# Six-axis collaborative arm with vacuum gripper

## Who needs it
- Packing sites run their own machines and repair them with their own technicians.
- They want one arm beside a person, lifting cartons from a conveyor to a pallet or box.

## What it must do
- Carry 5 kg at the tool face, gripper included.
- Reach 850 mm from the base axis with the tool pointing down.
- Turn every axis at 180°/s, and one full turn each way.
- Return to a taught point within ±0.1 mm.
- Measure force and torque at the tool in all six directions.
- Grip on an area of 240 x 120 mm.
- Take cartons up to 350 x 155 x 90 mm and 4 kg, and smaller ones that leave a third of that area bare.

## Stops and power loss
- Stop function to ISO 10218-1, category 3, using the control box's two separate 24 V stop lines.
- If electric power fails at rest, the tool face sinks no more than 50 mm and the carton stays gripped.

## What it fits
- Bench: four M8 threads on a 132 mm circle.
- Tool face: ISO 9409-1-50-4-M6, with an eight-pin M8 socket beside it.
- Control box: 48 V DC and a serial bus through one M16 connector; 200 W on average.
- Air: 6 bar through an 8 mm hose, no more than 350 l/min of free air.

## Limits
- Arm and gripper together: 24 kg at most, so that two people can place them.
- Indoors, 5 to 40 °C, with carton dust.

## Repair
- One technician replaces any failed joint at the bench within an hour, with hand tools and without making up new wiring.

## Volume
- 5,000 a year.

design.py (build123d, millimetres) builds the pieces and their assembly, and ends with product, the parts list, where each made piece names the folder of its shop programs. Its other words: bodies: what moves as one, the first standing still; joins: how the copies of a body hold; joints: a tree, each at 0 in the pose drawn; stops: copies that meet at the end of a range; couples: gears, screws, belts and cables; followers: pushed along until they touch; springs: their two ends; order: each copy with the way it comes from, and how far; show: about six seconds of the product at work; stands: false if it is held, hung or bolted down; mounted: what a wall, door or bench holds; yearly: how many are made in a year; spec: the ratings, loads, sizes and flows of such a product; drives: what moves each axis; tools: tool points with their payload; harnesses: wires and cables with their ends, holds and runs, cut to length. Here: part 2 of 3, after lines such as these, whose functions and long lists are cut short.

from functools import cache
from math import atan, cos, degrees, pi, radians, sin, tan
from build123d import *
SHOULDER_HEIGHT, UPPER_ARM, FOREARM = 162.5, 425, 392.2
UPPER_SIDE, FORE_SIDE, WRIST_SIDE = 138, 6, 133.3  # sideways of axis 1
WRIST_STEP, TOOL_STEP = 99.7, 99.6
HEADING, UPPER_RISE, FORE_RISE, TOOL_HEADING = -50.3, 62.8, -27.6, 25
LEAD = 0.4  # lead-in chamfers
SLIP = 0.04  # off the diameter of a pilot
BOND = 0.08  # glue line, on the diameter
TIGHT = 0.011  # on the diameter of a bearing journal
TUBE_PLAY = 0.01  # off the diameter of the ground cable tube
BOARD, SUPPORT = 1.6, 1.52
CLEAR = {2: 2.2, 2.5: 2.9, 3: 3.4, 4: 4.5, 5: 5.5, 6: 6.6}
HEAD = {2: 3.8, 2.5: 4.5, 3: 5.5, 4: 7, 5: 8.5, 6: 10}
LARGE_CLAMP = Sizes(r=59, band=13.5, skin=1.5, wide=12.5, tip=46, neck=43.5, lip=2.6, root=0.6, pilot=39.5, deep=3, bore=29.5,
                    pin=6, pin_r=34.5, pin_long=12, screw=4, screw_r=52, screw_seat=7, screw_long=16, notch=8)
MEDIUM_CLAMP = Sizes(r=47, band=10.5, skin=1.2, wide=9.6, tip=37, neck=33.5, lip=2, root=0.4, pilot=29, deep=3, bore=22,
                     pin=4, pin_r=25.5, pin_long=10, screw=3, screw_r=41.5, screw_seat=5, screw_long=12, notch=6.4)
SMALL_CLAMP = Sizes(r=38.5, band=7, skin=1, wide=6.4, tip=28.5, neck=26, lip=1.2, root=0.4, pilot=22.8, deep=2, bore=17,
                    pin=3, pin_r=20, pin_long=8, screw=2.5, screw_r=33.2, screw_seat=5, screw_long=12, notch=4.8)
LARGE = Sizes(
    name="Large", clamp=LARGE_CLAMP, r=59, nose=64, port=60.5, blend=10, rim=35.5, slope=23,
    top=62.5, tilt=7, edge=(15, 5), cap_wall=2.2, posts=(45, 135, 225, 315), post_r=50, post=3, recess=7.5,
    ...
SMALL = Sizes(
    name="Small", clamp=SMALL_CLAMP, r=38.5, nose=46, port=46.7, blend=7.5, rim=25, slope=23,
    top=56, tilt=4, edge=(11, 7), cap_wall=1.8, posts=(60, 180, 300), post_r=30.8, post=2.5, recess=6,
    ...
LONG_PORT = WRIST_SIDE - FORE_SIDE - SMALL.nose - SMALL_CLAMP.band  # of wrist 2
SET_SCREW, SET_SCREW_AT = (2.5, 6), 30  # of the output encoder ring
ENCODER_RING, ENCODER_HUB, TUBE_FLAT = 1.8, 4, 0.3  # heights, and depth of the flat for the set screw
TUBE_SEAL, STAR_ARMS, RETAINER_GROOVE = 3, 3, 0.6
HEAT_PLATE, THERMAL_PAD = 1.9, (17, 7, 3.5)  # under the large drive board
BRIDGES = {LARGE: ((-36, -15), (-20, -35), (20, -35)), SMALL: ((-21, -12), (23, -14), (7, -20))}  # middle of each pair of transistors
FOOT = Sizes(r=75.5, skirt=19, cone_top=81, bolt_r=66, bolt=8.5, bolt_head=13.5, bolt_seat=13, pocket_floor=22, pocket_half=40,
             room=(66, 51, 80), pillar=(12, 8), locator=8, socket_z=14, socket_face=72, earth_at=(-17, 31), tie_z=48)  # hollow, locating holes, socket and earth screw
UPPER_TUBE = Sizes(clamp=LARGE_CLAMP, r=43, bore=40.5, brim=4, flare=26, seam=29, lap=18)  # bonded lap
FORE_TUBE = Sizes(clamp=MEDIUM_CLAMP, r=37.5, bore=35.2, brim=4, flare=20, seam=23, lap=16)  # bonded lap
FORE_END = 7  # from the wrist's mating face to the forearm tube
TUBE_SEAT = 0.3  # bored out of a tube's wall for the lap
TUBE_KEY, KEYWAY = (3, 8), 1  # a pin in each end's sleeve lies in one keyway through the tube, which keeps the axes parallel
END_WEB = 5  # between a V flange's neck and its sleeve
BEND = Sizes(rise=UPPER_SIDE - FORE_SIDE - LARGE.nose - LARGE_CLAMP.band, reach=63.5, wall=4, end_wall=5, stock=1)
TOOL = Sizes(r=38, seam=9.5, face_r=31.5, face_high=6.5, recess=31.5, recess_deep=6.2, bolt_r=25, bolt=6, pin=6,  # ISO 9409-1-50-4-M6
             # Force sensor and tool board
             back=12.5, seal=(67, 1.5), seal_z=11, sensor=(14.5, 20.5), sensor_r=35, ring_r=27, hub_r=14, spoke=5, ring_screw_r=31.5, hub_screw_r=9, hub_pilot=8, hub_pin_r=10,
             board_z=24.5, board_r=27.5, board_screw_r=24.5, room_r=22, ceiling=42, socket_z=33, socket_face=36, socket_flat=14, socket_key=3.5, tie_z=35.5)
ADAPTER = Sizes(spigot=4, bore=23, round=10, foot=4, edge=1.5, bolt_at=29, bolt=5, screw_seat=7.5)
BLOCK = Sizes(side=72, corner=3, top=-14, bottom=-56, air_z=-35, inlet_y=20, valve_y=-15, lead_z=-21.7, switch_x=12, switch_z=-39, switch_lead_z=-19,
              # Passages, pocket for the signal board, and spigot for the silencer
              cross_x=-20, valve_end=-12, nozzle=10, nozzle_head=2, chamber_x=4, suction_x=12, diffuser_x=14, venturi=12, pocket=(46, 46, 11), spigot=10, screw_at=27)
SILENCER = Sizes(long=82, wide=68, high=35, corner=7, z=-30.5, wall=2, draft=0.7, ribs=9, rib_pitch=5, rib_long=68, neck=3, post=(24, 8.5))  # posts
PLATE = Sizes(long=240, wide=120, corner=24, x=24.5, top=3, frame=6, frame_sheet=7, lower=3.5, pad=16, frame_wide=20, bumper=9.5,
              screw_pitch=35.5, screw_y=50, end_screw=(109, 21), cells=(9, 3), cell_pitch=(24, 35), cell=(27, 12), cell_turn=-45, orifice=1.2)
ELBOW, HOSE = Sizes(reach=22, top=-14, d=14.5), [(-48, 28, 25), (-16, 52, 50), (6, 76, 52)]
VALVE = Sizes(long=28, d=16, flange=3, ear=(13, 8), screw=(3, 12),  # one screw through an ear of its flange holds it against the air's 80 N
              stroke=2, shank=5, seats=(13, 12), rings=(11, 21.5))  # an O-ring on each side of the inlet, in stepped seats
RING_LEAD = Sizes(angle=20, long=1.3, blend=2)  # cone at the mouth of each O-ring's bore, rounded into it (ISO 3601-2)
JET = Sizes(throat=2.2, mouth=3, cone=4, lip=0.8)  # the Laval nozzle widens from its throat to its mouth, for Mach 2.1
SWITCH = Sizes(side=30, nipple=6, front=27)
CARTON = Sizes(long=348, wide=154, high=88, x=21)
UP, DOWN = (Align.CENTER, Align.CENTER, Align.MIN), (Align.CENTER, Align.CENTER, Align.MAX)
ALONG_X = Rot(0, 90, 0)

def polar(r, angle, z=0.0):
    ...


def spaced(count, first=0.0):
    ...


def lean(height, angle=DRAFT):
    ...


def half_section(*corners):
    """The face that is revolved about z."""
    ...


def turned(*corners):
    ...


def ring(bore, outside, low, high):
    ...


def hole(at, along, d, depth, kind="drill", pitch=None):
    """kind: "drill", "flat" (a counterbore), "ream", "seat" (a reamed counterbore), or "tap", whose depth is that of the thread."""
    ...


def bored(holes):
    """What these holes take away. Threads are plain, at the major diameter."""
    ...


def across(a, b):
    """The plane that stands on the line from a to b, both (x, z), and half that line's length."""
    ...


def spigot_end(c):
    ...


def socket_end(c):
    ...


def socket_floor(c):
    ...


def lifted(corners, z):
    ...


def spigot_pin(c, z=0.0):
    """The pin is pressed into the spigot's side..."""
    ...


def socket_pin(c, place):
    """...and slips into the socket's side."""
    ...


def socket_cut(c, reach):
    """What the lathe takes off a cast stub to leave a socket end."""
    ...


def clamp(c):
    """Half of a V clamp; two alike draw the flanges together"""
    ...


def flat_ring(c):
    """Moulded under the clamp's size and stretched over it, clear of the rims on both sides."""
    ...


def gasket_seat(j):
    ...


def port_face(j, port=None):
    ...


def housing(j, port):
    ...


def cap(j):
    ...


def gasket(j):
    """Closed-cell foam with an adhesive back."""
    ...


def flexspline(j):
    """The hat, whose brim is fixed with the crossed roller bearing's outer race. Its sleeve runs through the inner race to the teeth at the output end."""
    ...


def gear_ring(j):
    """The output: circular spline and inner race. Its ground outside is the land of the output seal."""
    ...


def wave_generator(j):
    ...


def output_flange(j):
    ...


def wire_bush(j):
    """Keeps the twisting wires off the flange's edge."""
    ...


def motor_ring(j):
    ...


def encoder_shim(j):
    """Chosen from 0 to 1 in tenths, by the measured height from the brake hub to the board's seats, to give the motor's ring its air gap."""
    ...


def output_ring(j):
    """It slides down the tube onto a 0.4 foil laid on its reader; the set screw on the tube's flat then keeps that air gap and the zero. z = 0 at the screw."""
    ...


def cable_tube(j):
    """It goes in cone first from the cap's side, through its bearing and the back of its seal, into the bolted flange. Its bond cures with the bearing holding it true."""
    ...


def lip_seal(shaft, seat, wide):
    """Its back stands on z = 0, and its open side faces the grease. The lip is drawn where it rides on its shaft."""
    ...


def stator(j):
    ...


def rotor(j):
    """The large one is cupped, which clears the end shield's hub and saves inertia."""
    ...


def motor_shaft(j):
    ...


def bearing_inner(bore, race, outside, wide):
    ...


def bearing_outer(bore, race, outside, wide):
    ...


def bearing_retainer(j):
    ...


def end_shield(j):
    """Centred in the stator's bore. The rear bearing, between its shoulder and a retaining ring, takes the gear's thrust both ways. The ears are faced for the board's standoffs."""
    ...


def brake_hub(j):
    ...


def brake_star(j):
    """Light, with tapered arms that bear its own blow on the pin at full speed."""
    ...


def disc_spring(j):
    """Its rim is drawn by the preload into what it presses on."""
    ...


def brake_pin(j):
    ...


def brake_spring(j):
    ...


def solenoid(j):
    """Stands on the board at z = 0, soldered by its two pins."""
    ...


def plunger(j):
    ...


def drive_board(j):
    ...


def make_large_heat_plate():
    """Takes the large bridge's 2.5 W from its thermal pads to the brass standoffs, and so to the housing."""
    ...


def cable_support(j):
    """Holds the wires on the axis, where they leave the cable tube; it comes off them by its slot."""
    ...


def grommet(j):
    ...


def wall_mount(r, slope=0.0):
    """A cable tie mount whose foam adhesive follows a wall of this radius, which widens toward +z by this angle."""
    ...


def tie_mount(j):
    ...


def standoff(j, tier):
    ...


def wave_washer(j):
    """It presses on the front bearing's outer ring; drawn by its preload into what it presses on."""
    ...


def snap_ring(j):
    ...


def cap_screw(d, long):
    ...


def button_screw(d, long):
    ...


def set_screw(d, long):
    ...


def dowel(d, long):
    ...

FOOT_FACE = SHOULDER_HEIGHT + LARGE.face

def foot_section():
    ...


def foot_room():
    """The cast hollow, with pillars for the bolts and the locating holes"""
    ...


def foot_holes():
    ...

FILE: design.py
def bolt_pockets():
    """Four V-shaped pockets, cast with draft."""
    with BuildPart() as pockets:
        for angle in spaced(4, 45):
            for z, radius, centre in ((FOOT.pocket_floor, FOOT.bolt_head / 2 + 0.1, FOOT.bolt_r), (FOOT_FACE + 2, FOOT.bolt_head / 2 + 1.3, FOOT.bolt_r)):
                apex = centre - radius / sin(radians(FOOT.pocket_half))
                with BuildSketch(Plane.XY.offset(z).rotated((0, 0, angle))) as vee:
                    Polygon((apex, 0), (apex + 30, -lean(30, FOOT.pocket_half)), (apex + 30, lean(30, FOOT.pocket_half)), align=None)
                    fillet(vee.vertices().sort_by(Axis.X)[0], radius)
            loft(ruled=True)
    return pockets.part


def make_foot():
    with BuildPart() as foot:
        revolve(half_section(*foot_section()), Axis.Z)
        add([bolt_pockets(), foot_room()], mode=Mode.SUBTRACT)
        add(bored(foot_holes()), mode=Mode.SUBTRACT)
    return foot.part


# ---------------------------------------------------------------- Arm tubes and their bonded ends
UPPER_FROM = LARGE.port + LARGE_CLAMP.band / 2 + UPPER_TUBE.seam
UPPER_TUBE.long = UPPER_ARM - 2 * UPPER_FROM
FORE_FROM = BEND.reach + MEDIUM_CLAMP.band / 2 + FORE_TUBE.seam
FORE_TUBE.long = FOREARM - FORE_FROM - SMALL.port - SMALL_CLAMP.band / 2 - FORE_END


def tube_section(t):
    seat, deep = t.bore + TUBE_SEAT, t.lap + 1
    return [(seat, 0, 0.3), (t.r, 0), (t.r, t.long), (seat, t.long, 0.3), (seat, t.long - deep), (t.bore, t.long - deep - 1), (t.bore, deep + 1), (seat, deep)]


def lap_end(t, c, seam):
    """The sleeve that is bonded into a tube, and the bore back to the mating face."""
    r, rim = t.bore + TUBE_SEAT - BOND / 2, c.band / 2 + END_WEB
    return [(t.r, seam), (r, seam), (r, seam + t.lap, 0.6), (r - 2.5, seam + t.lap, LEAD), (r - 2.5, rim, -3), (c.bore, rim, 0.6), (c.bore, -c.deep, 0.6)]


def flare_section(t):
    c = t.clamp
    return [*spigot_end(c), (c.neck, c.band / 2), (c.r - 0.3, c.band / 2), (c.r - 0.3, c.band / 2 + t.brim, -5), (t.r, t.flare, -5), *lap_end(t, c, t.seam)]


def forearm_end_section():
    c = SMALL_CLAMP
    return [*spigot_end(c), (c.neck, c.band / 2), (FORE_TUBE.r, c.band / 2), *lap_end(FORE_TUBE, c, FORE_END)]


def key_hole(t, seam, angle=0):
    return hole(polar(t.bore + TUBE_SEAT, angle, seam + t.lap / 2), polar(-1, angle), TUBE_KEY[0] - 0.02, 4, "ream")


UPPER_KEY, FORE_KEY, FORE_END_KEY = key_hole(UPPER_TUBE, UPPER_TUBE.seam), key_hole(FORE_TUBE, FORE_TUBE.seam), key_hole(FORE_TUBE, FORE_END, 180)


def tube_end(section, c, key):
    with BuildPart() as end:
        revolve(half_section(*section), Axis.Z)
        add(bored([spigot_pin(c), key]), mode=Mode.SUBTRACT)
    return end.part


def keyway(t):
    """Its width, and its floor from the axis."""
    return TUBE_KEY[0] + 0.03, t.bore + TUBE_SEAT + KEYWAY


def arm_tube(t):
    wide, floor = keyway(t)
    with BuildPart() as tube:
        revolve(half_section(*tube_section(t)), Axis.Z)
        Box(floor, wide, t.long, align=(Align.MIN, Align.CENTER, Align.MIN), mode=Mode.SUBTRACT)
    return tube.part


def make_upper_tube():
    return arm_tube(UPPER_TUBE)


def make_forearm_tube():
    return arm_tube(FORE_TUBE)


def make_upper_flare():
    return tube_end(flare_section(UPPER_TUBE), LARGE_CLAMP, UPPER_KEY)


def make_forearm_flare():
    return tube_end(flare_section(FORE_TUBE), MEDIUM_CLAMP, FORE_KEY)


def make_forearm_end():
    return tube_end(forearm_end_section(), SMALL_CLAMP, FORE_END_KEY)


# ---------------------------------------------------------------- Elbow bend: z is the elbow's axis, x the forearm's
BEND_ENDS = ((LARGE_CLAMP, Pos(0, 0, BEND.rise + LARGE_CLAMP.band / 2)), (MEDIUM_CLAMP, Pos(BEND.reach + MEDIUM_CLAMP.band / 2, 0, 0) * ALONG_X))


@cache
def bend_body(inset=0.0):
    """Round sections that turn through a right angle and narrow from the joint's size to the flare's."""
    with BuildPart() as body:
        for angle in range(0, 91, 15):
            ends = [(BEND.reach - (BEND.reach + side * LARGE_CLAMP.r) * cos(radians(angle)), BEND.rise - (BEND.rise + side * MEDIUM_CLAMP.r) * sin(radians(angle)))
                    for side in (1, -1)]
            plane, half = across(*ends)
            with BuildSketch(plane):
                Circle(half - inset)
        loft()
    return body.part


def bend_solid():
    """With the drafted stubs from which the V flanges are turned."""
    with BuildPart() as solid:
        add(bend_body())
        for c, place in BEND_ENDS:
            add(place * turned((0, -c.band / 2), (c.r - 0.5, -c.band / 2), (c.tip + BEND.stock, 1.5 - c.band / 2), (c.tip + BEND.stock, BEND.stock),
                               (c.bore - 1, BEND.stock + 2), (0, BEND.stock + 2)))
    return solid.part


def bend_core(prints=5):
    """The sand core"""
    with BuildPart() as core:
        add(bend_body(BEND.wall))
        for c, place in BEND_ENDS:
            split(bisect_by=Plane(place).offset(-c.band / 2 - BEND.end_wall), keep=Keep.BOTTOM)
        for c, place in BEND_ENDS:
            with Locations(place * Pos(0, 0, prints)):
                Cylinder(c.bore, prints + c.band / 2 + BEND.end_wall + 2, align=DOWN)
    return core.part


def bend_holes():
    return [socket_pin(c, place) for c, place in BEND_ENDS]


def make_elbow_bend():
    with BuildPart() as bend:
        add(bend_solid())
        add(bend_core(), mode=Mode.SUBTRACT)
        for c, place in BEND_ENDS:
            add(place * socket_cut(c, c.r + 1), mode=Mode.SUBTRACT)
        add(bored(bend_holes()), mode=Mode.SUBTRACT)
    return bend.part


# ---------------------------------------------------------------- Tool flange with its force sensor: origin on the tool face
TOOL_FACE = TOOL_STEP + SMALL.face
SPOKES, RING_SCREWS, HUB_SCREWS, HUB_PINS, BOARD_SCREWS = spaced(3, 90), spaced(6), spaced(4, 45), spaced(2), spaced(2)


def tool_housing_section():
    c, wire_r = SMALL_CLAMP, 8
    return [(TOOL.sensor_r, TOOL.seam, LEAD), (TOOL.r, TOOL.seam, 0.2), (TOOL.r, TOOL_FACE - c.band / 2), *lifted(socket_end(c), TOOL_FACE),
            (wire_r, TOOL_FACE + socket_floor(c), 1), (wire_r, TOOL.ceiling, 1), (TOOL.room_r - 3, TOOL.ceiling), (TOOL.room_r, TOOL.ceiling - 3),
            (TOOL.room_r, TOOL.board_z + BOARD), (TOOL.board_r + 0.5, TOOL.board_z + BOARD), (TOOL.board_r + 0.5, TOOL.sensor[1]), (TOOL.sensor_r, TOOL.sensor[1])]


def tool_housing_holes():
    return [*(hole(polar(TOOL.ring_screw_r, a, TOOL.sensor[1]), (0, 0, 1), 3, 8.5, "tap") for a in RING_SCREWS),
            *(hole(polar(TOOL.board_screw_r, a, TOOL.board_z + BOARD), (0, 0, 1), 2, 5.5, "tap") for a in BOARD_SCREWS),
            hole((0, TOOL.socket_face, TOOL.socket_z), (0, -1, 0), 8.03, 16, "ream"),
            hole((0, TOOL.ring_screw_r, TOOL.sensor[1]), (0, 0, 1), 3, 10, "tap"), socket_pin(SMALL_CLAMP, Pos(0, 0, TOOL_FACE))]


def make_tool_housing():
    with BuildPart() as body:
        revolve(half_section(*tool_housing_section()), Axis.Z)
        with Locations((0, TOOL.r, TOOL.socket_z)):  # the socket's flat
            Box(TOOL.r, 2 * (TOOL.r - TOOL.socket_face), TOOL.socket_flat, mode=Mode.SUBTRACT)
        for cut in bored(tool_housing_holes()):
            add(cut, mode=Mode.SUBTRACT)
    return body.part


def sensor_section():
    r, (low, high) = TOOL.sensor_r - SLIP / 2, TOOL.sensor
    return [(TOOL.hub_pilot / 2, low, LEAD), (r, low), (r, high, LEAD), (TOOL.hub_pilot / 2, high)]


def sensor_holes():
    low, high = TOOL.sensor
    return [*(hole(polar(TOOL.ring_screw_r, a, low), (0, 0, 1), CLEAR[3], high - low + 0.5) for a in RING_SCREWS),
            *(hole(polar(TOOL.hub_screw_r, a, low), (0, 0, 1), 4, high - low + 1.5, "tap") for a in HUB_SCREWS),
            *(hole(polar(TOOL.hub_pin_r, a, low), (0, 0, 1), 4.03, high - low + 0.5, "ream") for a in HUB_PINS)]


def sensor_windows(root=2):
    with BuildSketch() as windows:
        Circle(TOOL.ring_r)
        Circle(TOOL.hub_r, mode=Mode.SUBTRACT)
        with PolarLocations(TOOL.ring_r / 2 + 4, len(SPOKES), SPOKES[0]):
            Rectangle(TOOL.ring_r, TOOL.spoke, mode=Mode.SUBTRACT)
        fillet([v for v in windows.vertices() if abs(v.Y) > 0.1], root)
    return windows.sketch


def make_sensor_body():
    """A hub on three gauged spokes"""
    # Each spoke has a full bridge on top and one on a flank, with their grids at its two roots: six readings for six loads
    with BuildPart() as body:
        revolve(half_section(*sensor_section()), Axis.Z)
        extrude(sensor_windows(), TOOL.sensor[1], mode=Mode.SUBTRACT)
        add(bored(sensor_holes()), mode=Mode.SUBTRACT)
    return body.part


def seal_groove():
    land, root = TOOL.sensor_r - 0.25, TOOL.sensor_r - 1.25
    return [(land, TOOL.seal_z - 1), (root, TOOL.seal_z - 1), (root, TOOL.seal_z + 1), (land, TOOL.seal_z + 1)]


def tool_flange_section():
    """It touches the sensor's hub only. The tool's holes are blind, so that none passes the seal by."""
    gap, pilot, low, land = TOOL.seam - 0.3, (TOOL.hub_pilot - SLIP) / 2, TOOL.sensor[0], seal_groove()[0][0]
    return [(0, TOOL.recess_deep), (TOOL.recess / 2, TOOL.recess_deep), (TOOL.recess / 2, 0, LEAD), (TOOL.face_r, 0, 0.5), (TOOL.face_r, TOOL.face_high),
            (TOOL.r - 2.4, TOOL.face_high), (TOOL.r - 0.2, gap - 0.5), (TOOL.r - 0.2, gap, 0.3), (land, gap), *seal_groove(), (land, TOOL.back, 0.2),
            (TOOL.hub_r, TOOL.back), (TOOL.hub_r, low), (pilot, low), (pilot, low + 3, LEAD), (0, low + 3)]


def tool_flange_holes():
    deep = TOOL.recess_deep
    return [*(hole(polar(TOOL.bolt_r, a), (0, 0, 1), TOOL.bolt, 8, "tap") for a in spaced(4, 45)),
            *(hole(polar(TOOL.hub_pin_r, a, TOOL.sensor[0]), (0, 0, -1), 3.98, 4, "ream") for a in HUB_PINS),
            hole(polar(TOOL.bolt_r, 90), (0, 0, 1), TOOL.pin + 0.02, 6.5, "ream"),
            *(hole(polar(TOOL.hub_screw_r, a, deep), (0, 0, 1), CLEAR[4], TOOL.sensor[0] - deep + 0.5) for a in HUB_SCREWS),
            *(hole(polar(TOOL.hub_screw_r, a, deep), (0, 0, 1), HEAD[4] + 0.5, 4, "flat") for a in HUB_SCREWS)]


def make_tool_flange():
    with BuildPart() as flange:
        revolve(half_section(*tool_flange_section()), Axis.Z)
        add(bored(tool_flange_holes()), mode=Mode.SUBTRACT)
    return flange.part


def base_socket():
    """M16, screwed in as far as its collar, which stands on z = 0 and lifts the hexagon clear of the foot"""
    with BuildPart() as socket:
        revolve(half_section((0, -10), (8, -10), (8, 0), (11, 0), (11, 4), (8, 4), (8, 19), (7, 19), (7, 11), (0, 11)), Axis.Z)
        with BuildSketch(Plane.XY.offset(4)):
            RegularPolygon(9.5, 6, major_radius=False)
        extrude(amount=6)
    return socket.part


def tool_socket():
    """M8; its sealing collar stands on z = 0, and a set screw on the flat of its shank keeps its key toward the tool."""
    with BuildPart() as socket:
        revolve(half_section((0, -8), (4, -8, 0.4), (4, 0), (5, 0), (5, 2, 0.4), (4, 2), (4, 9), (3, 9), (3, 4.5), (0, 4.5)), Axis.Z)
        with Locations((0, TOOL.socket_key + 1, TOOL.ring_screw_r - TOOL.socket_face)):
            Box(8, 2, 3.4, mode=Mode.SUBTRACT)
    return socket.part


def angled_plug():
    """M8: the fluted coupling nut's mouth is at z = 0, and the cable leaves along x through a ribbed sleeve."""
    with BuildPart() as plug:
        revolve(half_section((4, 0), (5, 0, 0.4), (5, 9, 0.4), (4.2, 9), (4.2, 19, -2), (0, 19), (0, 6), (4, 6)), Axis.Z)
        with Locations((0, 0, 4.5)):
            with PolarLocations(5, 16):
                Box(0.6, 0.8, 6, mode=Mode.SUBTRACT)
        with Locations(Pos(0, 0, 13.5) * ALONG_X):
            Cone(3.4, 2.8, 20, align=UP)
            Box(7.4, 7.4, 11, align=UP)
            with Locations(*((0, 0, z) for z in (13.5, 16, 18.5))):
                Cylinder(3.4, 1.2)
    return plug.part


# ---------------------------------------------------------------- Gripper
HALF = BLOCK.side / 2
CORNERS = [(x, y) for x in (-1, 1) for y in (-1, 1)]
FRAME_TOP = BLOCK.bottom - PLATE.top
FRAME_LOW = FRAME_TOP - PLATE.frame
PAD_HIGH = FRAME_LOW - PLATE.lower
PAD_LOW = PAD_HIGH - PLATE.pad
POCKET_FLOOR = BLOCK.top - BLOCK.pocket[2]
SUCTION = (BLOCK.suction_x, BLOCK.valve_y)
SUCTION_D, SUCTION_SEAL, RING_AT = 9, (14, 2), 8
VALVE_STEPS = (VALVE.shank + 0.5, HALF + BLOCK.cross_x + 2.5, HALF + BLOCK.valve_end + BLOCK.nozzle_head)  # depths at which the valve's two seats and the nozzle's begin
SIGNAL_BOARD, SIGNAL_SCREWS = (40, 42), [(-9.5, 8), (9.5, 8)]
PLATE_SCREWS = [*((PLATE.x + PLATE.screw_pitch * (k - 2.5), side * PLATE.screw_y) for k in range(6) for side in (-1, 1)),
                *((PLATE.x + x * PLATE.end_screw[0], y * PLATE.end_screw[1]) for x, y in CORNERS)]
BLOCK_SCREWS = [(x * BLOCK.screw_at, y * BLOCK.screw_at) for x, y in CORNERS]
ADAPTER_BOLTS = [(x * ADAPTER.bolt_at, y * ADAPTER.bolt_at) for x, y in CORNERS]
SILENCER_POSTS = [(side * SILENCER.post[0], SILENCER.z - side * SILENCER.post[1]) for side in (-1, 1)]
SILENCER_ROOM, DIFFUSER_FLANGE = SILENCER.long - SILENCER.wall - BLOCK.spigot, 2
SPIGOT_INSET = SILENCER.wall + 0.2
NUT_SHANK, SUNK_HEAD = 4.2, 6.72
NUT_SEAT, PLATE_SCREW = (6, 1.7), (3, 12)  # the nuts lie 0.2 and the screws' tips 0.5 under the face that the pad is bonded to
G_QUARTER, G_EIGHTH = (13.157, 1.337), (9.728, 0.907)  # ISO 228


def adapter_holes():
    return [*(hole(polar(TOOL.bolt_r, a), (0, 0, -1), CLEAR[6], 15) for a in spaced(4, 45)),
            *(hole(polar(TOOL.bolt_r, a), (0, 0, -1), TOOL.pin - 0.02, 6, "ream") for a in spaced(4)),
            *(hole((x, y, BLOCK.top), (0, 0, 1), CLEAR[ADAPTER.bolt], ADAPTER.foot + 0.5) for x, y in ADAPTER_BOLTS),
            *(hole(polar(TOOL.bolt_r, a, BLOCK.top), (0, 0, 1), HEAD[6] + 0.5, -BLOCK.top - ADAPTER.screw_seat, "flat") for a in spaced(4, 45))]


def block_outline(longer=0.0):
    with BuildSketch() as outline:
        with Locations((longer / 2, 0)):
            Rectangle(BLOCK.side + longer, BLOCK.side)
        fillet(outline.vertices().group_by(Axis.X)[0], BLOCK.corner)
    return outline.sketch


def make_adapter():
    """ISO 9409-1-50-4-M6 on a square foot; four pin holes let it be clocked in quarter turns."""
    spigot = (TOOL.recess - SLIP) / 2
    with BuildPart() as adapter:
        extrude(Pos(0, 0, BLOCK.top) * block_outline(), ADAPTER.foot)
        fillet(adapter.edges().group_by(Axis.Z)[-1], ADAPTER.edge)
        revolve(half_section((0, -ADAPTER.round), (TOOL.face_r, -ADAPTER.round), (TOOL.face_r, 0), (spigot, 0), (spigot, ADAPTER.spigot, 0.8), (0, ADAPTER.spigot)), Axis.Z)
        Hole(ADAPTER.bore / 2)
        add(bored(adapter_holes()), mode=Mode.SUBTRACT)
    return adapter.part


def block_holes():
    """Air runs from the inlet through the cross drilling and the valve to the nozzle"""
    z, y, into, back = BLOCK.air_z, BLOCK.valve_y, (1, 0, 0), (-1, 0, 0)
    far = HALF + BLOCK.spigot
    return [hole((-HALF, BLOCK.inlet_y, z), into, 11.8, HALF + BLOCK.cross_x + 3), hole((-HALF, BLOCK.inlet_y, z), into, G_QUARTER[0], 11, "tap", G_QUARTER[1]),
            hole((-HALF, y, z), into, BLOCK.nozzle, HALF + BLOCK.chamber_x + 1, "ream"),
            hole((-HALF, y, z), into, VALVE.seats[1] - 0.2, VALVE_STEPS[2], "flat"),
            hole((-HALF, y, z), into, VALVE.seats[1], HALF + BLOCK.valve_end, "seat"), hole((-HALF, y, z), into, VALVE.seats[0], VALVE_STEPS[1], "seat"),
            hole((-HALF, y, z), into, VALVE.d, VALVE_STEPS[0], "flat"), hole((-HALF, y + VALVE.ear[0], z), into, VALVE.screw[0], 10.5, "tap"),
            hole((BLOCK.cross_x, HALF, z), (0, -1, 0), 4.2, HALF - y - 4), hole((BLOCK.cross_x, HALF, z), (0, -1, 0), 5, 12, "tap"),
            hole((far, y, z), back, BLOCK.venturi - 0.2, far - BLOCK.chamber_x), hole((far, y, z), back, BLOCK.venturi, far - BLOCK.chamber_x, "ream"),
            hole((*SUCTION, BLOCK.bottom), (0, 0, 1), SUCTION_D, z - BLOCK.bottom),
            hole((*SUCTION, BLOCK.bottom), (0, 0, 1), SUCTION_SEAL[0] + 2 * SUCTION_SEAL[1], 0.8 * SUCTION_SEAL[1], "flat"),
            hole((BLOCK.switch_x, -HALF, BLOCK.switch_z), (0, 1, 0), G_EIGHTH[0], 9, "tap", G_EIGHTH[1]),
            hole((BLOCK.switch_x, -HALF, BLOCK.switch_z), (0, 1, 0), 4, HALF + y),
            hole((-HALF, y, BLOCK.lead_z), into, 4, 15), hole((0, HALF, BLOCK.lead_z), (0, -1, 0), 5, 15),
            hole((BLOCK.switch_x, -HALF, BLOCK.switch_lead_z), (0, 1, 0), 4, 15),
            *(hole((*at, BLOCK.top), (0, 0, -1), ADAPTER.bolt + 1, 11, "flat") for at in ADAPTER_BOLTS),
            *(hole((*at, BLOCK.bottom), (0, 0, 1), 5, 9, "flat") for at in BLOCK_SCREWS),
            *(hole((*at, POCKET_FLOOR), (0, 0, -1), 2.5, 5.5, "tap") for at in SIGNAL_SCREWS),
            *(hole((far, *at), back, 4, 10, "tap") for at in SILENCER_POSTS)]


def ring_mouths():
    """Where the O-rings of the valve, the nozzle and the diffuser enter their bores"""
    y, z = BLOCK.valve_y, BLOCK.air_z
    return [*(hole((depth - HALF, y, z), (1, 0, 0), bore, RING_LEAD.long) for depth, bore in zip(VALVE_STEPS, (*VALVE.seats, BLOCK.nozzle))),
            hole((HALF + BLOCK.spigot, y, z), (-1, 0, 0), BLOCK.venturi, RING_LEAD.long)]


def ring_lead(mouth):
    """It starts wider than the ring stands in its groove. z runs into the bore."""
    r = mouth.d / 2
    return [(r + lean(mouth.depth, RING_LEAD.angle), 0), (r, mouth.depth, -RING_LEAD.blend), (r, mouth.depth + 1)]


def silencer_outline(x, inset=0.0):
    with BuildSketch(Plane.YZ.offset(x)) as outline:
        with Locations((0, SILENCER.z)):
            RectangleRounded(SILENCER.wide - 2 * inset, SILENCER.high - 2 * inset, SILENCER.corner - inset)
    return outline.sketch


def make_function_block():
    with BuildPart() as block:
        extrude(Pos(0, 0, BLOCK.bottom) * block_outline(), BLOCK.top - BLOCK.bottom)
        extrude(silencer_outline(HALF, SPIGOT_INSET), BLOCK.spigot)
        with BuildSketch(Plane.XY.offset(BLOCK.top)):
            RectangleRounded(*BLOCK.pocket[:2], 5.5)
        extrude(amount=-BLOCK.pocket[2], mode=Mode.SUBTRACT)
        for cut in bored(block_holes()):
            add(cut, mode=Mode.SUBTRACT)
        for mouth in ring_mouths():
            lead = ring_lead(mouth)
            add(Plane(mouth.at, z_dir=mouth.along) * turned((0, 0), *lead, (0, lead[-1][1])), mode=Mode.SUBTRACT)
    return block.part


def ring_groove(bore, at=RING_AT):
    """For a 1.5 O-ring, squeezed by a fifth."""
    r, root = (bore - SLIP) / 2, bore / 2 - 1.2
    return [(r, at - 1), (root, at - 1), (root, at + 1), (r, at + 1)]


def nozzle_section():
    """Its throat passes 270 Nl/min at 6 bar, and the cone behind it makes the jet supersonic. The air seats its head, and the valve keeps it in. z runs with the air"""
    r, tip = (BLOCK.nozzle - SLIP) / 2, BLOCK.suction_x - BLOCK.valve_end
    return [(2.5, 0), (5.85, 0), (5.85, BLOCK.nozzle_head), (r, BLOCK.nozzle_head), *ring_groove(BLOCK.nozzle), (r, 15), (JET.mouth / 2 + JET.lip, tip),
            (JET.mouth / 2, tip), (JET.throat / 2, tip - JET.cone), (JET.throat / 2, 15.84), (2.5, 15)]


def diffuser_section():
    """A 5.8 mixing throat draws 180 Nl/min. The felt liner presses its flange on the block"""
    r, collar = (BLOCK.venturi - SLIP) / 2, HALF + BLOCK.spigot - BLOCK.diffuser_x
    return [(4.5, 0), (r, 0, 0.6), *ring_groove(BLOCK.venturi), (r, collar), (9, collar), (9, collar + DIFFUSER_FLANGE), (7, collar + DIFFUSER_FLANGE),
            (7, collar + 12, 0.6), (4.5, collar + 12), (2.9, collar - 7), (2.9, 3)]


def make_nozzle():
    return turned(*nozzle_section())


def make_diffuser():
    return turned(*diffuser_section())


def silencer_shape(inset=0.0):
    neck = 0 if inset else SILENCER.neck
    with BuildPart() as shape:
        extrude(silencer_outline(HALF + neck, inset), SILENCER.long - neck - inset, taper=SILENCER.draft)
        fillet(shape.edges().group_by(Axis.X)[-1], 3.2 - inset)
        if neck:  # bevelled toward the block
            extrude(silencer_outline(HALF + neck), -neck, taper=15)
    return shape.part


def make_silencer_body():
    top, end = SILENCER.z + SILENCER.high / 2, HALF + SILENCER.long
    with BuildPart() as body:
        add(silencer_shape())
        for k in range(SILENCER.ribs):  # ribs that run out toward the exhaust
            for x, wide, high in ((HALF + SILENCER.neck, 2.6, 2), (HALF + SILENCER.rib_long, 1.2, -0.6)):
                with BuildSketch(Plane.YZ.offset(x)):
                    with Locations((SILENCER.rib_pitch * (k - (SILENCER.ribs - 1) / 2), top - 1.5)):
                        Rectangle(wide, high + 1.5, align=(Align.CENTER, Align.MIN))
            loft(ruled=True)
        add(silencer_shape(SILENCER.wall), mode=Mode.SUBTRACT)
        with BuildSketch(Plane.YZ.offset(end)):  # exhaust slots and screw holes
            with Locations((0, SILENCER.z)):
                with GridLocations(7.5, 0, 5, 1):
                    SlotOverall(20, 3.5, rotation=90)
            with Locations(*SILENCER_POSTS):
                Circle(CLEAR[4] / 2)
        extrude(amount=-SILENCER.wall, mode=Mode.SUBTRACT)
    return body.part


def plate_outline(inset=0.0):
    with BuildSketch() as outline:
        with Locations((PLATE.x, 0)):
            RectangleRounded(PLATE.long - 2 * inset, PLATE.wide - 2 * inset, max(PLATE.corner - inset, 6))
    return outline.sketch


def cells():
    (nx, ny), (px, py) = PLATE.cells, PLATE.cell_pitch
    return [(PLATE.x + px * (i - (nx - 1) / 2), py * (k - (ny - 1) / 2)) for k in range(ny) for i in range(nx)]


def make_top_plate():
    with BuildPart() as plate:
        extrude(plate_outline(), PLATE.top)
        with Locations((0, 0, PLATE.top)):
            with Locations(*PLATE_SCREWS):
                CounterSinkHole(CLEAR[3] / 2, SUNK_HEAD / 2, counter_sink_angle=90)
            with Locations(*BLOCK_SCREWS):
                Hole(CLEAR[4] / 2)
            with Locations(SUCTION):
                Hole(SUCTION_D / 2)
    return plate.part


def make_orifice_plate():
    """One small orifice a cell limits the leak where the pad is uncovered"""
    with BuildPart() as plate:
        extrude(plate_outline(), PLATE.lower)
        with Locations(*cells()):
            Hole(PLATE.orifice / 2)
        with Locations(*PLATE_SCREWS):
            Hole(NUT_SHANK / 2)
            Cylinder(NUT_SEAT[0] / 2, NUT_SEAT[1], align=UP, mode=Mode.SUBTRACT)
    return plate.part


def make_spacer_frame():
    """Squeezed down to the spacers, it seals the vacuum chamber and each screw; its fingers keep the plates apart"""
    fingers = [(PLATE.x + PLATE.cell_pitch[0] * k, side * (PLATE.wide / 4 + 2)) for k in (-1.5, 1.5) for side in (-1, 1)]
    with BuildPart() as frame:
        with BuildSketch():
            add(plate_outline())
            add(plate_outline(PLATE.frame_wide), mode=Mode.SUBTRACT)
            with Locations(*fingers):
                SlotOverall(PLATE.wide / 2 - 8, PLATE.frame_sheet + 0.5, rotation=90)
            with Locations(*PLATE_SCREWS):
                Circle(PLATE.frame_sheet / 2 + 0.25, mode=Mode.SUBTRACT)
        extrude(amount=PLATE.frame_sheet)
    return frame.part


def make_bumper():
    """A round foam guard, bonded round the edges of the plates and the frame. z = 0 is its middle."""
    with BuildPart() as bumper:
        extrude(plate_outline(-PLATE.bumper), PLATE.bumper, both=True)
        fillet(bumper.edges().filter_by(Plane.XY), PLATE.bumper - 1)
        extrude(plate_outline(), PLATE.bumper, both=True, mode=Mode.SUBTRACT)
    return bumper.part


def make_foam_pad():
    with BuildPart() as pad:
        with BuildSketch():
            add(plate_outline())
            with Locations(*cells()):
                SlotOverall(*PLATE.cell, rotation=PLATE.cell_turn, mode=Mode.SUBTRACT)
        extrude(amount=PLATE.pad)
    return pad.part


def valve_body():
    """2/2 cartridge; z = 0 on the block, +z outward. Air comes in at the side and leaves at the nose."""
    nose, port = -HALF - BLOCK.valve_end, -HALF - BLOCK.cross_x
    rear, front = (ring_groove(seat, -depth) for seat, depth in zip(VALVE.seats, VALVE.rings))
    r, lamp = VALVE.d / 2, VALVE.long - 4
    with BuildPart() as valve:
        revolve(half_section((2, nose + 0.5), (front[0][0], nose + 0.5, 0.5), *front, (front[0][0], port - 3), (5, port - 3), (5, port + 3), (rear[0][0], port + 3), *rear,
                             (rear[0][0], -VALVE.shank), (r - 0.1, -VALVE.shank, LEAD), (r - 0.1, 0), (11, 0), (11, VALVE.flange, 0.6), (r, VALVE.flange),
                             (r, lamp - 2.5), (r - 0.5, lamp - 2.5), (r - 0.5, lamp - 2), (r, lamp - 2), (r, lamp), (7.2, lamp), (7.2, VALVE.long, 1), (4, VALVE.long), (4, VALVE.long + 8),
                             (0, VALVE.long + 8), (0, 15), (3.03, 15), (3.03, port - 2), (2, port - 2)), Axis.Z)
        with Locations((0, 0, port)):
            Cylinder(1.9, 12, rotation=(90, 0, 0), mode=Mode.SUBTRACT)
        with Locations((0, 0, VALVE.flange)):
            with PolarLocations(VALVE.d / 2, 8):
                Box(1.4, 2.5, 7, align=UP)
        with BuildSketch():
            with Locations((0, VALVE.ear[0] - 2)):
                SlotCenterToCenter(4, VALVE.ear[1], rotation=90)
        extrude(amount=VALVE.flange)
        with Locations((0, VALVE.ear[0])):
            Hole(CLEAR[VALVE.screw[0]] / 2)
    return valve.part


def valve_poppet():
    port = -HALF - BLOCK.cross_x
    return turned((0, port), (2.4, port), (2.4, port + 3), (3, port + 3), (3, 15), (0, 15))


def air_elbow():
    """G1/4 to 8 mm push-in, in the gripper's axes with its origin on the block's end."""
    rise = ELBOW.top - BLOCK.air_z
    with BuildPart() as elbow:
        with Locations(ALONG_X):
            Cylinder(G_QUARTER[0] / 2, 8, align=UP)
            Cylinder(6.5, ELBOW.reach, align=DOWN)
        with BuildSketch(Plane.YZ):
            RegularPolygon(8.5, 6, major_radius=False)
        extrude(amount=-6)
        add(Pos(-ELBOW.reach, 0, 0) * turned((0, -7), (6.8, -7, -5), (6.8, 7), (ELBOW.d / 2, 8), (ELBOW.d / 2, rise - 3), (5.5, rise - 3), (5.5, rise - 1.5), (7, rise - 1.5), (7, rise), (0, rise)))
        with Locations((-ELBOW.reach, 0, rise - 8.5)):  # flutes
            with PolarLocations(ELBOW.d / 2, 10):
                Box(0.8, 1.2, 7, mode=Mode.SUBTRACT)
        with Locations(Pos(-ELBOW.reach, 0, 0) * ALONG_X):
            Cylinder(3, ELBOW.reach + 8, align=UP, mode=Mode.SUBTRACT)
        with Locations((-ELBOW.reach, 0, -3.5)):
            Cylinder(4, rise + 3.5, align=UP, mode=Mode.SUBTRACT)
    return elbow.part


def vacuum_switch():
    """With a display and three keys; z = 0 on the block, +z outward, +y up."""
    with BuildPart() as switch:
        with BuildSketch(Plane.XY.offset(SWITCH.nipple)):
            RectangleRounded(SWITCH.side, SWITCH.side, 1.5)
        extrude(amount=SWITCH.front - SWITCH.nipple)
        chamfer(switch.edges().group_by(Axis.Z)[-1], 0.6)
        with BuildSketch():  # the swivel nipple takes a 12 mm spanner from above
            RegularPolygon(6, 6, major_radius=False)
        extrude(amount=SWITCH.nipple)
        Cylinder(G_EIGHTH[0] / 2, 7, align=DOWN)
        with Locations((0, 2.5, SWITCH.front)):
            Box(25, 20, 0.8, mode=Mode.SUBTRACT)
        with Locations((0, -11, SWITCH.front)):
            with GridLocations(8.5, 0, 3, 1):
                Box(7, 3.5, 1.6)
        with Locations((0, 0, SWITCH.front - 9)):  # seats for a panel clip
            with PolarLocations(SWITCH.side / 2, 4):
                Box(1.2, 6, 8, mode=Mode.SUBTRACT)
        with Locations((0, SWITCH.side / 2, SWITCH.nipple + 4)):  # latches of the back cover
            with GridLocations(15, 0, 2, 1):
                Box(4, 2, 2, mode=Mode.SUBTRACT)
    return switch.part


def hexagon_bolt(d, long, flats, high):
    with BuildPart() as bolt:
        with BuildSketch():
            RegularPolygon(flats / 2, 6, major_radius=False)
        extrude(amount=high)
        revolve(half_section((0, 0), (0.6 * flats, 0), (0.6 * flats, high, 0.12 * flats), (0, high)), Axis.Z, mode=Mode.INTERSECT)
        Cylinder(d / 2, long, align=DOWN)
    return bolt.part


def o_ring(bore, cord):
    with BuildPart() as seal:
        Torus((bore + cord) / 2, cord / 2)
    return seal.part


def carton():
    with BuildPart() as box:
        Box(CARTON.long, CARTON.wide, CARTON.high, align=DOWN)
        fillet(box.edges(), 2)
        with GridLocations(CARTON.long - 10, 0, 2, 1):  # edges of the lid
            Box(1, CARTON.wide, 2, mode=Mode.SUBTRACT)
        Box(CARTON.long - 10, 0.6, 1, mode=Mode.SUBTRACT)  # where the flaps meet
        with Locations((0, 0, -3)):
            Box(CARTON.long - 6, CARTON.wide - 6, CARTON.high - 6, align=DOWN, mode=Mode.SUBTRACT)
    return box.part


def broaching_nut():
    """Its knurl, which cuts into the laminate, is left plain"""
    return turned((1.5, -1.5), (NUT_SHANK / 2, -1.5), (NUT_SHANK / 2, 0), (2.8, 0), (2.8, 1.5), (1.5, 1.5))

# ---------------------------------------------------------------- The made pieces that come in sizes
def make_large_housing():
    return housing(LARGE, LARGE.port)


def make_small_housing():
    return housing(SMALL, SMALL.port)


def make_long_housing():
    return housing(SMALL, LONG_PORT)


def make_large_cap():
    return cap(LARGE)


def make_small_cap():
    return cap(SMALL)


def make_large_gasket():
    return gasket(LARGE)


def make_small_gasket():
    return gasket(SMALL)


def make_large_output_flange():
    return output_flange(LARGE)


def make_small_output_flange():
    return output_flange(SMALL)


def make_large_cable_tube():
    return cable_tube(LARGE)


def make_small_cable_tube():
    return cable_tube(SMALL)


def make_large_motor_shaft():
    return motor_shaft(LARGE)


def make_small_motor_shaft():
    return motor_shaft(SMALL)


def make_large_end_shield():
    return end_shield(LARGE)


def make_small_end_shield():
    return end_shield(SMALL)


def make_large_brake_hub():
    return brake_hub(LARGE)


def make_small_brake_hub():
    return brake_hub(SMALL)


def make_large_brake_star():
    return brake_star(LARGE)


def make_small_brake_star():
    return brake_star(SMALL)


def make_large_brake_pin():
    return brake_pin(LARGE)


def make_small_brake_pin():
    return brake_pin(SMALL)


def make_large_brake_spring():
    return brake_spring(LARGE)


def make_small_brake_spring():
    return brake_spring(SMALL)


def make_large_drive_board():
    return drive_board(LARGE)


def make_small_drive_board():
    return drive_board(SMALL)


def make_large_cable_support():
    return cable_support(LARGE)


def make_small_cable_support():
    return cable_support(SMALL)


def make_large_clamp():
    return clamp(LARGE_CLAMP)


def make_medium_clamp():
    return clamp(MEDIUM_CLAMP)


def make_small_clamp():
    return clamp(SMALL_CLAMP)


def make_large_flat_ring():
    return flat_ring(LARGE_CLAMP)


def make_medium_flat_ring():
    return flat_ring(MEDIUM_CLAMP)


def make_small_flat_ring():
    return flat_ring(SMALL_CLAMP)


def make_tool_board():
    with BuildPart() as board:
        with BuildSketch():
            Circle(TOOL.board_r)
            with PolarLocations(TOOL.board_screw_r, len(BOARD_SCREWS), BOARD_SCREWS[0]):
                Circle(CLEAR[2] / 2, mode=Mode.SUBTRACT)
        extrude(amount=BOARD)
    return board.part


def make_signal_board():
    with BuildPart() as board:
        with BuildSketch():
            RectangleRounded(*SIGNAL_BOARD, 2)
            with Locations(*SIGNAL_SCREWS):
                Circle(1.35, mode=Mode.SUBTRACT)
        extrude(amount=BOARD)
    return board.part


# ---------------------------------------------------------------- Where everything stands
FLIP = Rot(180, 0, 0)
FOOT_TOP = Pos(0, 0, FOOT_FACE)
BASE = FOOT_TOP * Pos(0, 0, -LARGE.face) * Rot(0, 0, HEADING - 90)
SHOULDER = BASE * port_face(LARGE) * Pos(0, 0, -LARGE.face) * Rot(0, 0, 90 + UPPER_RISE)
ELBOW_JOINT = SHOULDER * Pos(UPPER_ARM, 0, 0) * Rot(0, 0, 180)
FORE = ELBOW_JOINT * Rot(0, 0, 180 + FORE_RISE - UPPER_RISE) * Pos(0, 0, FORE_SIDE - UPPER_SIDE)
WRIST_1 = FORE * Pos(FOREARM, 0, 0) * Rot(0, 180, 0)
WRIST_2 = WRIST_1 * Pos(0, 0, FORE_SIDE - WRIST_SIDE) * Rot(0, 0, FORE_RISE + 180) * Rot(0, -90, 0)
WRIST_3 = WRIST_2 * Pos(0, 0, -WRIST_STEP) * Rot(0, 0, 90) * Rot(0, -90, 0)
HAND = WRIST_3 * Pos(0, 0, -TOOL_STEP) * Rot(0, 0, TOOL_HEADING - HEADING - 180)

LARGE.places, SMALL.places = [BASE, SHOULDER, ELBOW_JOINT], [WRIST_1, WRIST_2, WRIST_3]
LARGE_CLAMP.places = [FOOT_TOP, BASE * port_face(LARGE), FORE * BEND_ENDS[0][1], SHOULDER * port_face(LARGE), ELBOW_JOINT * port_face(LARGE)]
MEDIUM_CLAMP.places = [FORE * BEND_ENDS[1][1]]
SMALL_CLAMP.places = [WRIST_2 * port_face(SMALL, LONG_PORT), WRIST_3 * port_face(SMALL), HAND * Pos(0, 0, TOOL_FACE), WRIST_1 * port_face(SMALL)]

TOOL_SOCKET = HAND * Pos(0, TOOL.socket_face, TOOL.socket_z) * Rot(-90, 0, 0)
TOOL_PLUG = TOOL_SOCKET * Pos(0, 0, 3) * Rot(0, 0, 90)
VALVE_SEAT = HAND * Pos(-HALF, BLOCK.valve_y, BLOCK.air_z) * Rot(0, -90, 0)
VALVE_PLUG = VALVE_SEAT * Pos(0, 0, VALVE.long + 2) * Rot(0, 0, 90)
SWITCH_SEAT = HAND * Pos(BLOCK.switch_x, -HALF, BLOCK.switch_z) * Rot(90, 0, 0)
BASE_SOCKET = Pos(0, FOOT.socket_face, FOOT.socket_z) * Rot(-90, 0, 0)
GAUGE_R, GAUGE_PLUG = (TOOL.hub_r + TOOL.ring_r) / 2, 48
GAUGE_PLUGS = [a + side * GAUGE_PLUG for side in (1, -1) for a in SPOKES]  # top gauges, then flank gauges: each plug hangs in a window of the sensor
TOP_GAUGE, FLANK_GAUGE = (12, 4, 0.3), (8, 4, 0.3)  # the grids lie 1 from each end
TUBE_KEYS = [place * Plane(key.at, z_dir=key.along).location * Pos(0, 0, 0.1 - KEYWAY) for place, key in (
    (LARGE_CLAMP.places[3], UPPER_KEY), (LARGE_CLAMP.places[4], UPPER_KEY), (MEDIUM_CLAMP.places[0], FORE_KEY), (SMALL_CLAMP.places[3], FORE_END_KEY))]
FOOT_WALL = (FOOT.room[1] + 1 - FOOT.room[0]) / (FOOT.room[2] - FOOT.skirt)  # slope of the foot's hollow
FOOT_TIE, FOOT_TIE_R = Pos(0, 0, FOOT.tie_z) * Rot(0, 0, 90), FOOT.room[0] - 1 + FOOT_WALL * (FOOT.tie_z - FOOT.skirt)
BEND_TIE, TOOL_TIE = MEDIUM_CLAMP.places[0] * Pos(0, 0, -7) * Rot(0, 0, 180), HAND * Pos(0, 0, TOOL.tie_z) * Rot(0, 0, 270)


def inside(j, *local):
    """These places in each of the three joints of a size."""
    return [place * at for place in j.places for at in local or [Pos()]]


def on_output(j, *local):
    return [place * Pos(0, 0, -j.face) * at for place in j.clamp.places[:3] for at in local or [Pos()]]


def round_about(r, angles, z, turn=Pos()):
    return [Rot(0, 0, a) * Pos(r, 0, z) * turn for a in angles]


def at_brake(j, z):
    return inside(j, *round_about(j.brake_r, [j.brake_at], z))


def both_halves(c, at=Pos()):
    return [place * Rot(0, 0, a) * at for place in c.places for a in (0, 180)]


def along_air(x):
    return HAND * Pos(x, BLOCK.valve_y, BLOCK.air_z) * ALONG_X


def at_each(places, piece):
    return [place * piece for place in places]


if __name__ == "__main__":
    assembly = Compound(children=[
        Pos() * make_foot(),  # Foot-1
        BASE_SOCKET * base_socket(),  # Base socket-1
        Pos(*FOOT.earth_at, FOOT.room[2] - 0.8) * FLIP * cap_screw(4, 8),  # Earth screw-1
        FOOT_TIE * wall_mount(FOOT_TIE_R, degrees(atan(FOOT_WALL))),  # Foot tie mount-1
        *at_each(LARGE.places, make_large_housing()),  # Large housing
        *at_each([WRIST_1, WRIST_3], make_small_housing()),  # Small housing
        WRIST_2 * make_long_housing(),  # Long housing-1
        *at_each(LARGE_CLAMP.places[3:], make_upper_flare()),  # Upper flare
        SHOULDER * Pos(UPPER_FROM, 0, 0) * ALONG_X * make_upper_tube(),  # Upper tube-1
        FORE * make_elbow_bend(),  # Elbow bend-1
        MEDIUM_CLAMP.places[0] * make_forearm_flare(),  # Forearm flare-1
        FORE * Pos(FORE_FROM, 0, 0) * ALONG_X * make_forearm_tube(),  # Forearm tube-1
        SMALL_CLAMP.places[3] * make_forearm_end(),  # Forearm end-1
        *at_each(TUBE_KEYS, dowel(*TUBE_KEY)),  # Tube key
        *at_each([BEND_TIE, TOOL_TIE], wall_mount(MEDIUM_CLAMP.bore)),  # Bore tie mount
        *at_each(inside(LARGE), make_large_cap()),  # Large cap
        *at_each(inside(LARGE, gasket_seat(LARGE)), make_large_gasket()),  # Large gasket
        *at_each(on_output(LARGE), gear_ring(LARGE)),  # Large gear ring
        *at_each(inside(LARGE), flexspline(LARGE)),  # Large flexspline
        *at_each(inside(LARGE), wave_generator(LARGE)),  # Large wave generator
        *at_each(inside(LARGE, *round_about(LARGE.gear_r, LARGE.gear_angles, LARGE.web[0] - LARGE.gear_grip, FLIP)), cap_screw(*LARGE.gear_screw)),  # Large gear screw
        *at_each(on_output(LARGE), make_large_output_flange()),  # Large output flange
        *at_each(on_output(LARGE, *round_about(LARGE.out_r, LARGE.out_angles, LARGE.out_seat, FLIP)), cap_screw(*LARGE.out_screw)),  # Large flange screw
        *at_each(inside(LARGE, Rot(0, 0, SET_SCREW_AT)), make_large_cable_tube()),  # Large cable tube
        *at_each(inside(LARGE, Pos(0, 0, LARGE.wave[0] + TUBE_SEAL) * FLIP), lip_seal(LARGE.tube[0] - TUBE_PLAY, LARGE.steady[2], TUBE_SEAL)),  # Large tube seal
        *at_each(inside(LARGE, Pos(0, 0, LARGE.steady_z)), bearing_inner(*LARGE.steady)),  # Large tube bearing inner ring
        *at_each(inside(LARGE, Pos(0, 0, LARGE.steady_z)), bearing_outer(*LARGE.steady)),  # Large tube bearing outer ring
        *at_each(inside(LARGE, Pos(0, 0, LARGE.out_seal_z)), lip_seal(LARGE.gear_out, LARGE.gear_d + 1, LARGE.seal)),  # Large output seal
        *at_each(inside(LARGE, Pos(0, 0, LARGE.seal_z + LARGE.seal) * FLIP), lip_seal(LARGE.journal + TIGHT, LARGE.shaft_seal, LARGE.seal)),  # Large shaft seal
        *at_each(inside(LARGE), stator(LARGE)),  # Large stator
        *at_each(inside(LARGE), rotor(LARGE)),  # Large rotor
        *at_each(inside(LARGE), make_large_motor_shaft()),  # Large motor shaft
        *at_each(inside(LARGE, Pos(0, 0, LARGE.front), Pos(0, 0, LARGE.rear)), bearing_inner(*LARGE.bearing)),  # Large bearing inner ring
        *at_each(inside(LARGE, Pos(0, 0, LARGE.front), Pos(0, 0, LARGE.rear)), bearing_outer(*LARGE.bearing)),  # Large bearing outer ring
        *at_each(inside(LARGE, Pos(0, 0, LARGE.washer_z)), wave_washer(LARGE)),  # Large preload washer
        *at_each(inside(LARGE, Pos(0, 0, LARGE.retainer_z)), bearing_retainer(LARGE)),  # Large retaining ring
        *at_each(inside(LARGE), make_large_end_shield()),  # Large end shield
        *at_each(inside(LARGE), make_large_brake_hub()),  # Large brake hub
        *at_each(inside(LARGE, Pos(0, 0, LARGE.star_z) * Rot(0, 0, LARGE.brake_at + 180)), make_large_brake_star()),  # Large brake star
        *at_each(inside(LARGE, Pos(0, 0, LARGE.star_z + LARGE.star_t)), disc_spring(LARGE)),  # Large disc spring
        *at_each(inside(LARGE, Pos(0, 0, LARGE.snap_z)), snap_ring(LARGE)),  # Large snap ring
        *at_each(at_brake(LARGE, 0), make_large_brake_pin()),  # Large brake pin
        *at_each(at_brake(LARGE, LARGE.pin_end - LARGE.spring[2]), make_large_brake_spring()),  # Large brake spring
        *at_each(at_brake(LARGE, LARGE.board_top), solenoid(LARGE)),  # Large solenoid
        *at_each(at_brake(LARGE, LARGE.board_top), plunger(LARGE)),  # Large plunger
        *at_each(inside(LARGE), motor_ring(LARGE)),  # Large motor encoder ring
        *at_each(inside(LARGE), encoder_shim(LARGE)),  # Large encoder shim
        *at_each(inside(LARGE, LARGE.encoder), output_ring(LARGE)),  # Large output encoder ring
        *at_each(inside(LARGE, LARGE.encoder * Pos(LARGE.tube[0] / 2 - TUBE_FLAT + SET_SCREW[1], 0, 0) * ALONG_X), set_screw(*SET_SCREW)),  # Large encoder screw
        *at_each(on_output(LARGE), wire_bush(LARGE)),  # Large wire bush
        *at_each(inside(LARGE, Pos(0, 0, LARGE.board_z)), make_large_drive_board()),  # Large drive board
        *at_each(inside(LARGE, *round_about(LARGE.post_r, LARGE.posts, LARGE.shield_top)), standoff(LARGE, 0)),  # Large board standoff
        *at_each(inside(LARGE, Pos(0, 0, LARGE.plate_z)), make_large_heat_plate()),  # Large heat plate
        *at_each(inside(LARGE, *(Pos(*at, LARGE.plate_z + HEAT_PLATE) for at in BRIDGES[LARGE])), Box(*THERMAL_PAD, align=UP)),  # Large thermal pad
        *at_each(inside(LARGE, *round_about(LARGE.post_r, LARGE.posts, LARGE.plate_z)), ring(3.2, 6, HEAT_PLATE, LARGE.heat_plate)),  # Large board spacer
        *at_each(inside(LARGE, *round_about(LARGE.post_r, LARGE.posts, LARGE.board_top)), standoff(LARGE, 1)),  # Large support standoff
        *at_each(inside(LARGE, *round_about(LARGE.post_r, LARGE.high_posts, LARGE.support_top)), standoff(LARGE, 2)),  # Large cap standoff
        *at_each(inside(LARGE, Pos(0, 0, LARGE.support_z)), make_large_cable_support()),  # Large cable support
        *at_each(inside(LARGE, Pos(0, 0, LARGE.support_z)), grommet(LARGE)),  # Large grommet
        *at_each(inside(LARGE, Pos(0, 0, LARGE.tie_z)), tie_mount(LARGE)),  # Large tie mount
        *at_each(inside(LARGE, *(Pos(polar(LARGE.post_r, a, z)) for a, z in LARGE.cap_seats.items())), button_screw(LARGE.post, LARGE.cap_screw)),  # Large cap screw
        *at_each(inside(SMALL), make_small_cap()),  # Small cap
        *at_each(inside(SMALL, gasket_seat(SMALL)), make_small_gasket()),  # Small gasket
        *at_each(on_output(SMALL), gear_ring(SMALL)),  # Small gear ring
        *at_each(inside(SMALL), flexspline(SMALL)),  # Small flexspline
        *at_each(inside(SMALL), wave_generator(SMALL)),  # Small wave generator
        *at_each(inside(SMALL, *round_about(SMALL.gear_r, SMALL.gear_angles, SMALL.web[0] - SMALL.gear_grip, FLIP)), cap_screw(*SMALL.gear_screw)),  # Small gear screw
        *at_each(on_output(SMALL), make_small_output_flange()),  # Small output flange
        *at_each(on_output(SMALL, *round_about(SMALL.out_r, SMALL.out_angles, SMALL.out_seat, FLIP)), cap_screw(*SMALL.out_screw)),  # Small flange screw
        *at_each(inside(SMALL, Rot(0, 0, SET_SCREW_AT)), make_small_cable_tube()),  # Small cable tube
        *at_each(inside(SMALL, Pos(0, 0, SMALL.wave[0] + TUBE_SEAL) * FLIP), lip_seal(SMALL.tube[0] - TUBE_PLAY, SMALL.steady[2], TUBE_SEAL)),  # Small tube seal
        *at_each(inside(SMALL, Pos(0, 0, SMALL.steady_z)), bearing_inner(*SMALL.steady)),  # Small tube bearing inner ring
        *at_each(inside(SMALL, Pos(0, 0, SMALL.steady_z)), bearing_outer(*SMALL.steady)),  # Small tube bearing outer ring
        *at_each(inside(SMALL, Pos(0, 0, SMALL.out_seal_z)), lip_seal(SMALL.gear_out, SMALL.gear_d + 1, SMALL.seal)),  # Small output seal
        *at_each(inside(SMALL, Pos(0, 0, SMALL.seal_z + SMALL.seal) * FLIP), lip_seal(SMALL.journal + TIGHT, SMALL.shaft_seal, SMALL.seal)),  # Small shaft seal
        *at_each(inside(SMALL), stator(SMALL)),  # Small stator
        *at_each(inside(SMALL), rotor(SMALL)),  # Small rotor
        *at_each(inside(SMALL), make_small_motor_shaft()),  # Small motor shaft
        *at_each(inside(SMALL, Pos(0, 0, SMALL.front), Pos(0, 0, SMALL.rear)), bearing_inner(*SMALL.bearing)),  # Small bearing inner ring
        *at_each(inside(SMALL, Pos(0, 0, SMALL.front), Pos(0, 0, SMALL.rear)), bearing_outer(*SMALL.bearing)),  # Small bearing outer ring
        *at_each(inside(SMALL, Pos(0, 0, SMALL.washer_z)), wave_washer(SMALL)),  # Small preload washer
        *at_each(inside(SMALL, Pos(0, 0, SMALL.retainer_z)), bearing_retainer(SMALL)),  # Small retaining ring
        *at_each(inside(SMALL), make_small_end_shield()),  # Small end shield
        *at_each(inside(SMALL), make_small_brake_hub()),  # Small brake hub
        *at_each(inside(SMALL, Pos(0, 0, SMALL.star_z) * Rot(0, 0, SMALL.brake_at + 180)), make_small_brake_star()),  # Small brake star
        *at_each(inside(SMALL, Pos(0, 0, SMALL.star_z + SMALL.star_t)), disc_spring(SMALL)),  # Small disc spring
        *at_each(inside(SMALL, Pos(0, 0, SMALL.snap_z)), snap_ring(SMALL)),  # Small snap ring
        *at_each(at_brake(SMALL, 0), make_small_brake_pin()),  # Small brake pin
        *at_each(at_brake(SMALL, SMALL.pin_end - SMALL.spring[2]), make_small_brake_spring()),  # Small brake spring
        *at_each(at_brake(SMALL, SMALL.board_top), solenoid(SMALL)),  # Small solenoid
        *at_each(at_brake(SMALL, SMALL.board_top), plunger(SMALL)),  # Small plunger
        *at_each(inside(SMALL), motor_ring(SMALL)),  # Small motor encoder ring
        *at_each(inside(SMALL), encoder_shim(SMALL)),  # Small encoder shim
        *at_each(inside(SMALL, SMALL.encoder), output_ring(SMALL)),  # Small output encoder ring
        *at_each(inside(SMALL, SMALL.encoder * Pos(SMALL.tube[0] / 2 - TUBE_FLAT + SET_SCREW[1], 0, 0) * ALONG_X), set_screw(*SET_SCREW)),  # Small encoder screw
        *at_each(on_output(SMALL), wire_bush(SMALL)),  # Small wire bush
        *at_each(inside(SMALL, Pos(0, 0, SMALL.board_z)), make_small_drive_board()),  # Small drive board
        *at_each(inside(SMALL, *round_about(SMALL.post_r, SMALL.posts, SMALL.shield_top)), standoff(SMALL, 0)),  # Small board standoff
        *at_each(inside(SMALL, *round_about(SMALL.post_r, SMALL.posts, SMALL.board_top)), standoff(SMALL, 1)),  # Small support standoff
        *at_each(inside(SMALL, *round_about(SMALL.post_r, SMALL.high_posts, SMALL.support_top)), standoff(SMALL, 2)),  # Small cap standoff
        *at_each(inside(SMALL, Pos(0, 0, SMALL.support_z)), make_small_cable_support()),  # Small cable support
        *at_each(inside(SMALL, Pos(0, 0, SMALL.support_z)), grommet(SMALL)),  # Small grommet
        *at_each(inside(SMALL, Pos(0, 0, SMALL.tie_z)), tie_mount(SMALL)),  # Small tie mount
        *at_each(inside(SMALL, *(Pos(polar(SMALL.post_r, a, z)) for a, z in SMALL.cap_seats.items())), button_screw(SMALL.post, SMALL.cap_screw)),  # Small cap screw
        *at_each(both_halves(LARGE_CLAMP), make_large_clamp()),  # Large clamp
        *at_each(both_halves(LARGE_CLAMP, Pos(LARGE_CLAMP.screw_r, LARGE_CLAMP.screw_seat, 0) * Rot(-90, 0, 0)), cap_screw(LARGE_CLAMP.screw, LARGE_CLAMP.screw_long)),  # Large clamp screw
        *at_each(LARGE_CLAMP.places, make_large_flat_ring()),  # Large flat ring
        *at_each([at * Pos(LARGE_CLAMP.pin_r, 0, -LARGE_CLAMP.deep - LARGE_CLAMP.pin_long / 2) for at in LARGE_CLAMP.places], dowel(LARGE_CLAMP.pin, LARGE_CLAMP.pin_long)),  # Large dowel
        *at_each(both_halves(MEDIUM_CLAMP), make_medium_clamp()),  # Medium clamp
        *at_each(both_halves(MEDIUM_CLAMP, Pos(MEDIUM_CLAMP.screw_r, MEDIUM_CLAMP.screw_seat, 0) * Rot(-90, 0, 0)), cap_screw(MEDIUM_CLAMP.screw, MEDIUM_CLAMP.screw_long)),  # Medium clamp screw
        *at_each(MEDIUM_CLAMP.places, make_medium_flat_ring()),  # Medium flat ring
        *at_each([at * Pos(MEDIUM_CLAMP.pin_r, 0, -MEDIUM_CLAMP.deep - MEDIUM_CLAMP.pin_long / 2) for at in MEDIUM_CLAMP.places], dowel(MEDIUM_CLAMP.pin, MEDIUM_CLAMP.pin_long)),  # Medium dowel
        *at_each(both_halves(SMALL_CLAMP), make_small_clamp()),  # Small clamp
        *at_each(both_halves(SMALL_CLAMP, Pos(SMALL_CLAMP.screw_r, SMALL_CLAMP.screw_seat, 0) * Rot(-90, 0, 0)), cap_screw(SMALL_CLAMP.screw, SMALL_CLAMP.screw_long)),  # Small clamp screw
        *at_each(SMALL_CLAMP.places, make_small_flat_ring()),  # Small flat ring
        *at_each([at * Pos(SMALL_CLAMP.pin_r, 0, -SMALL_CLAMP.deep - SMALL_CLAMP.pin_long / 2) for at in SMALL_CLAMP.places], dowel(SMALL_CLAMP.pin, SMALL_CLAMP.pin_long)),  # Small dowel
        HAND * make_tool_housing(),  # Tool housing-1
        HAND * make_sensor_body(),  # Sensor body-1
        HAND * make_tool_flange(),  # Tool flange-1
        HAND * Pos(0, 0, TOOL.board_z) * make_tool_board(),  # Tool board-1
        TOOL_SOCKET * tool_socket(),  # Tool socket-1
        HAND * Pos(0, TOOL.ring_screw_r, TOOL.socket_z - TOOL.socket_key - 8) * FLIP * set_screw(3, 8),  # Socket screw-1
        HAND * Pos(0, 0, TOOL.seal_z) * o_ring(TOOL.seal[0] + 0.25, TOOL.seal[1]),  # Flange seal-1
        *at_each(HAND * round_about(GAUGE_R, SPOKES, TOOL.sensor[1]), Box(*TOP_GAUGE, align=UP)),  # Strain gauge
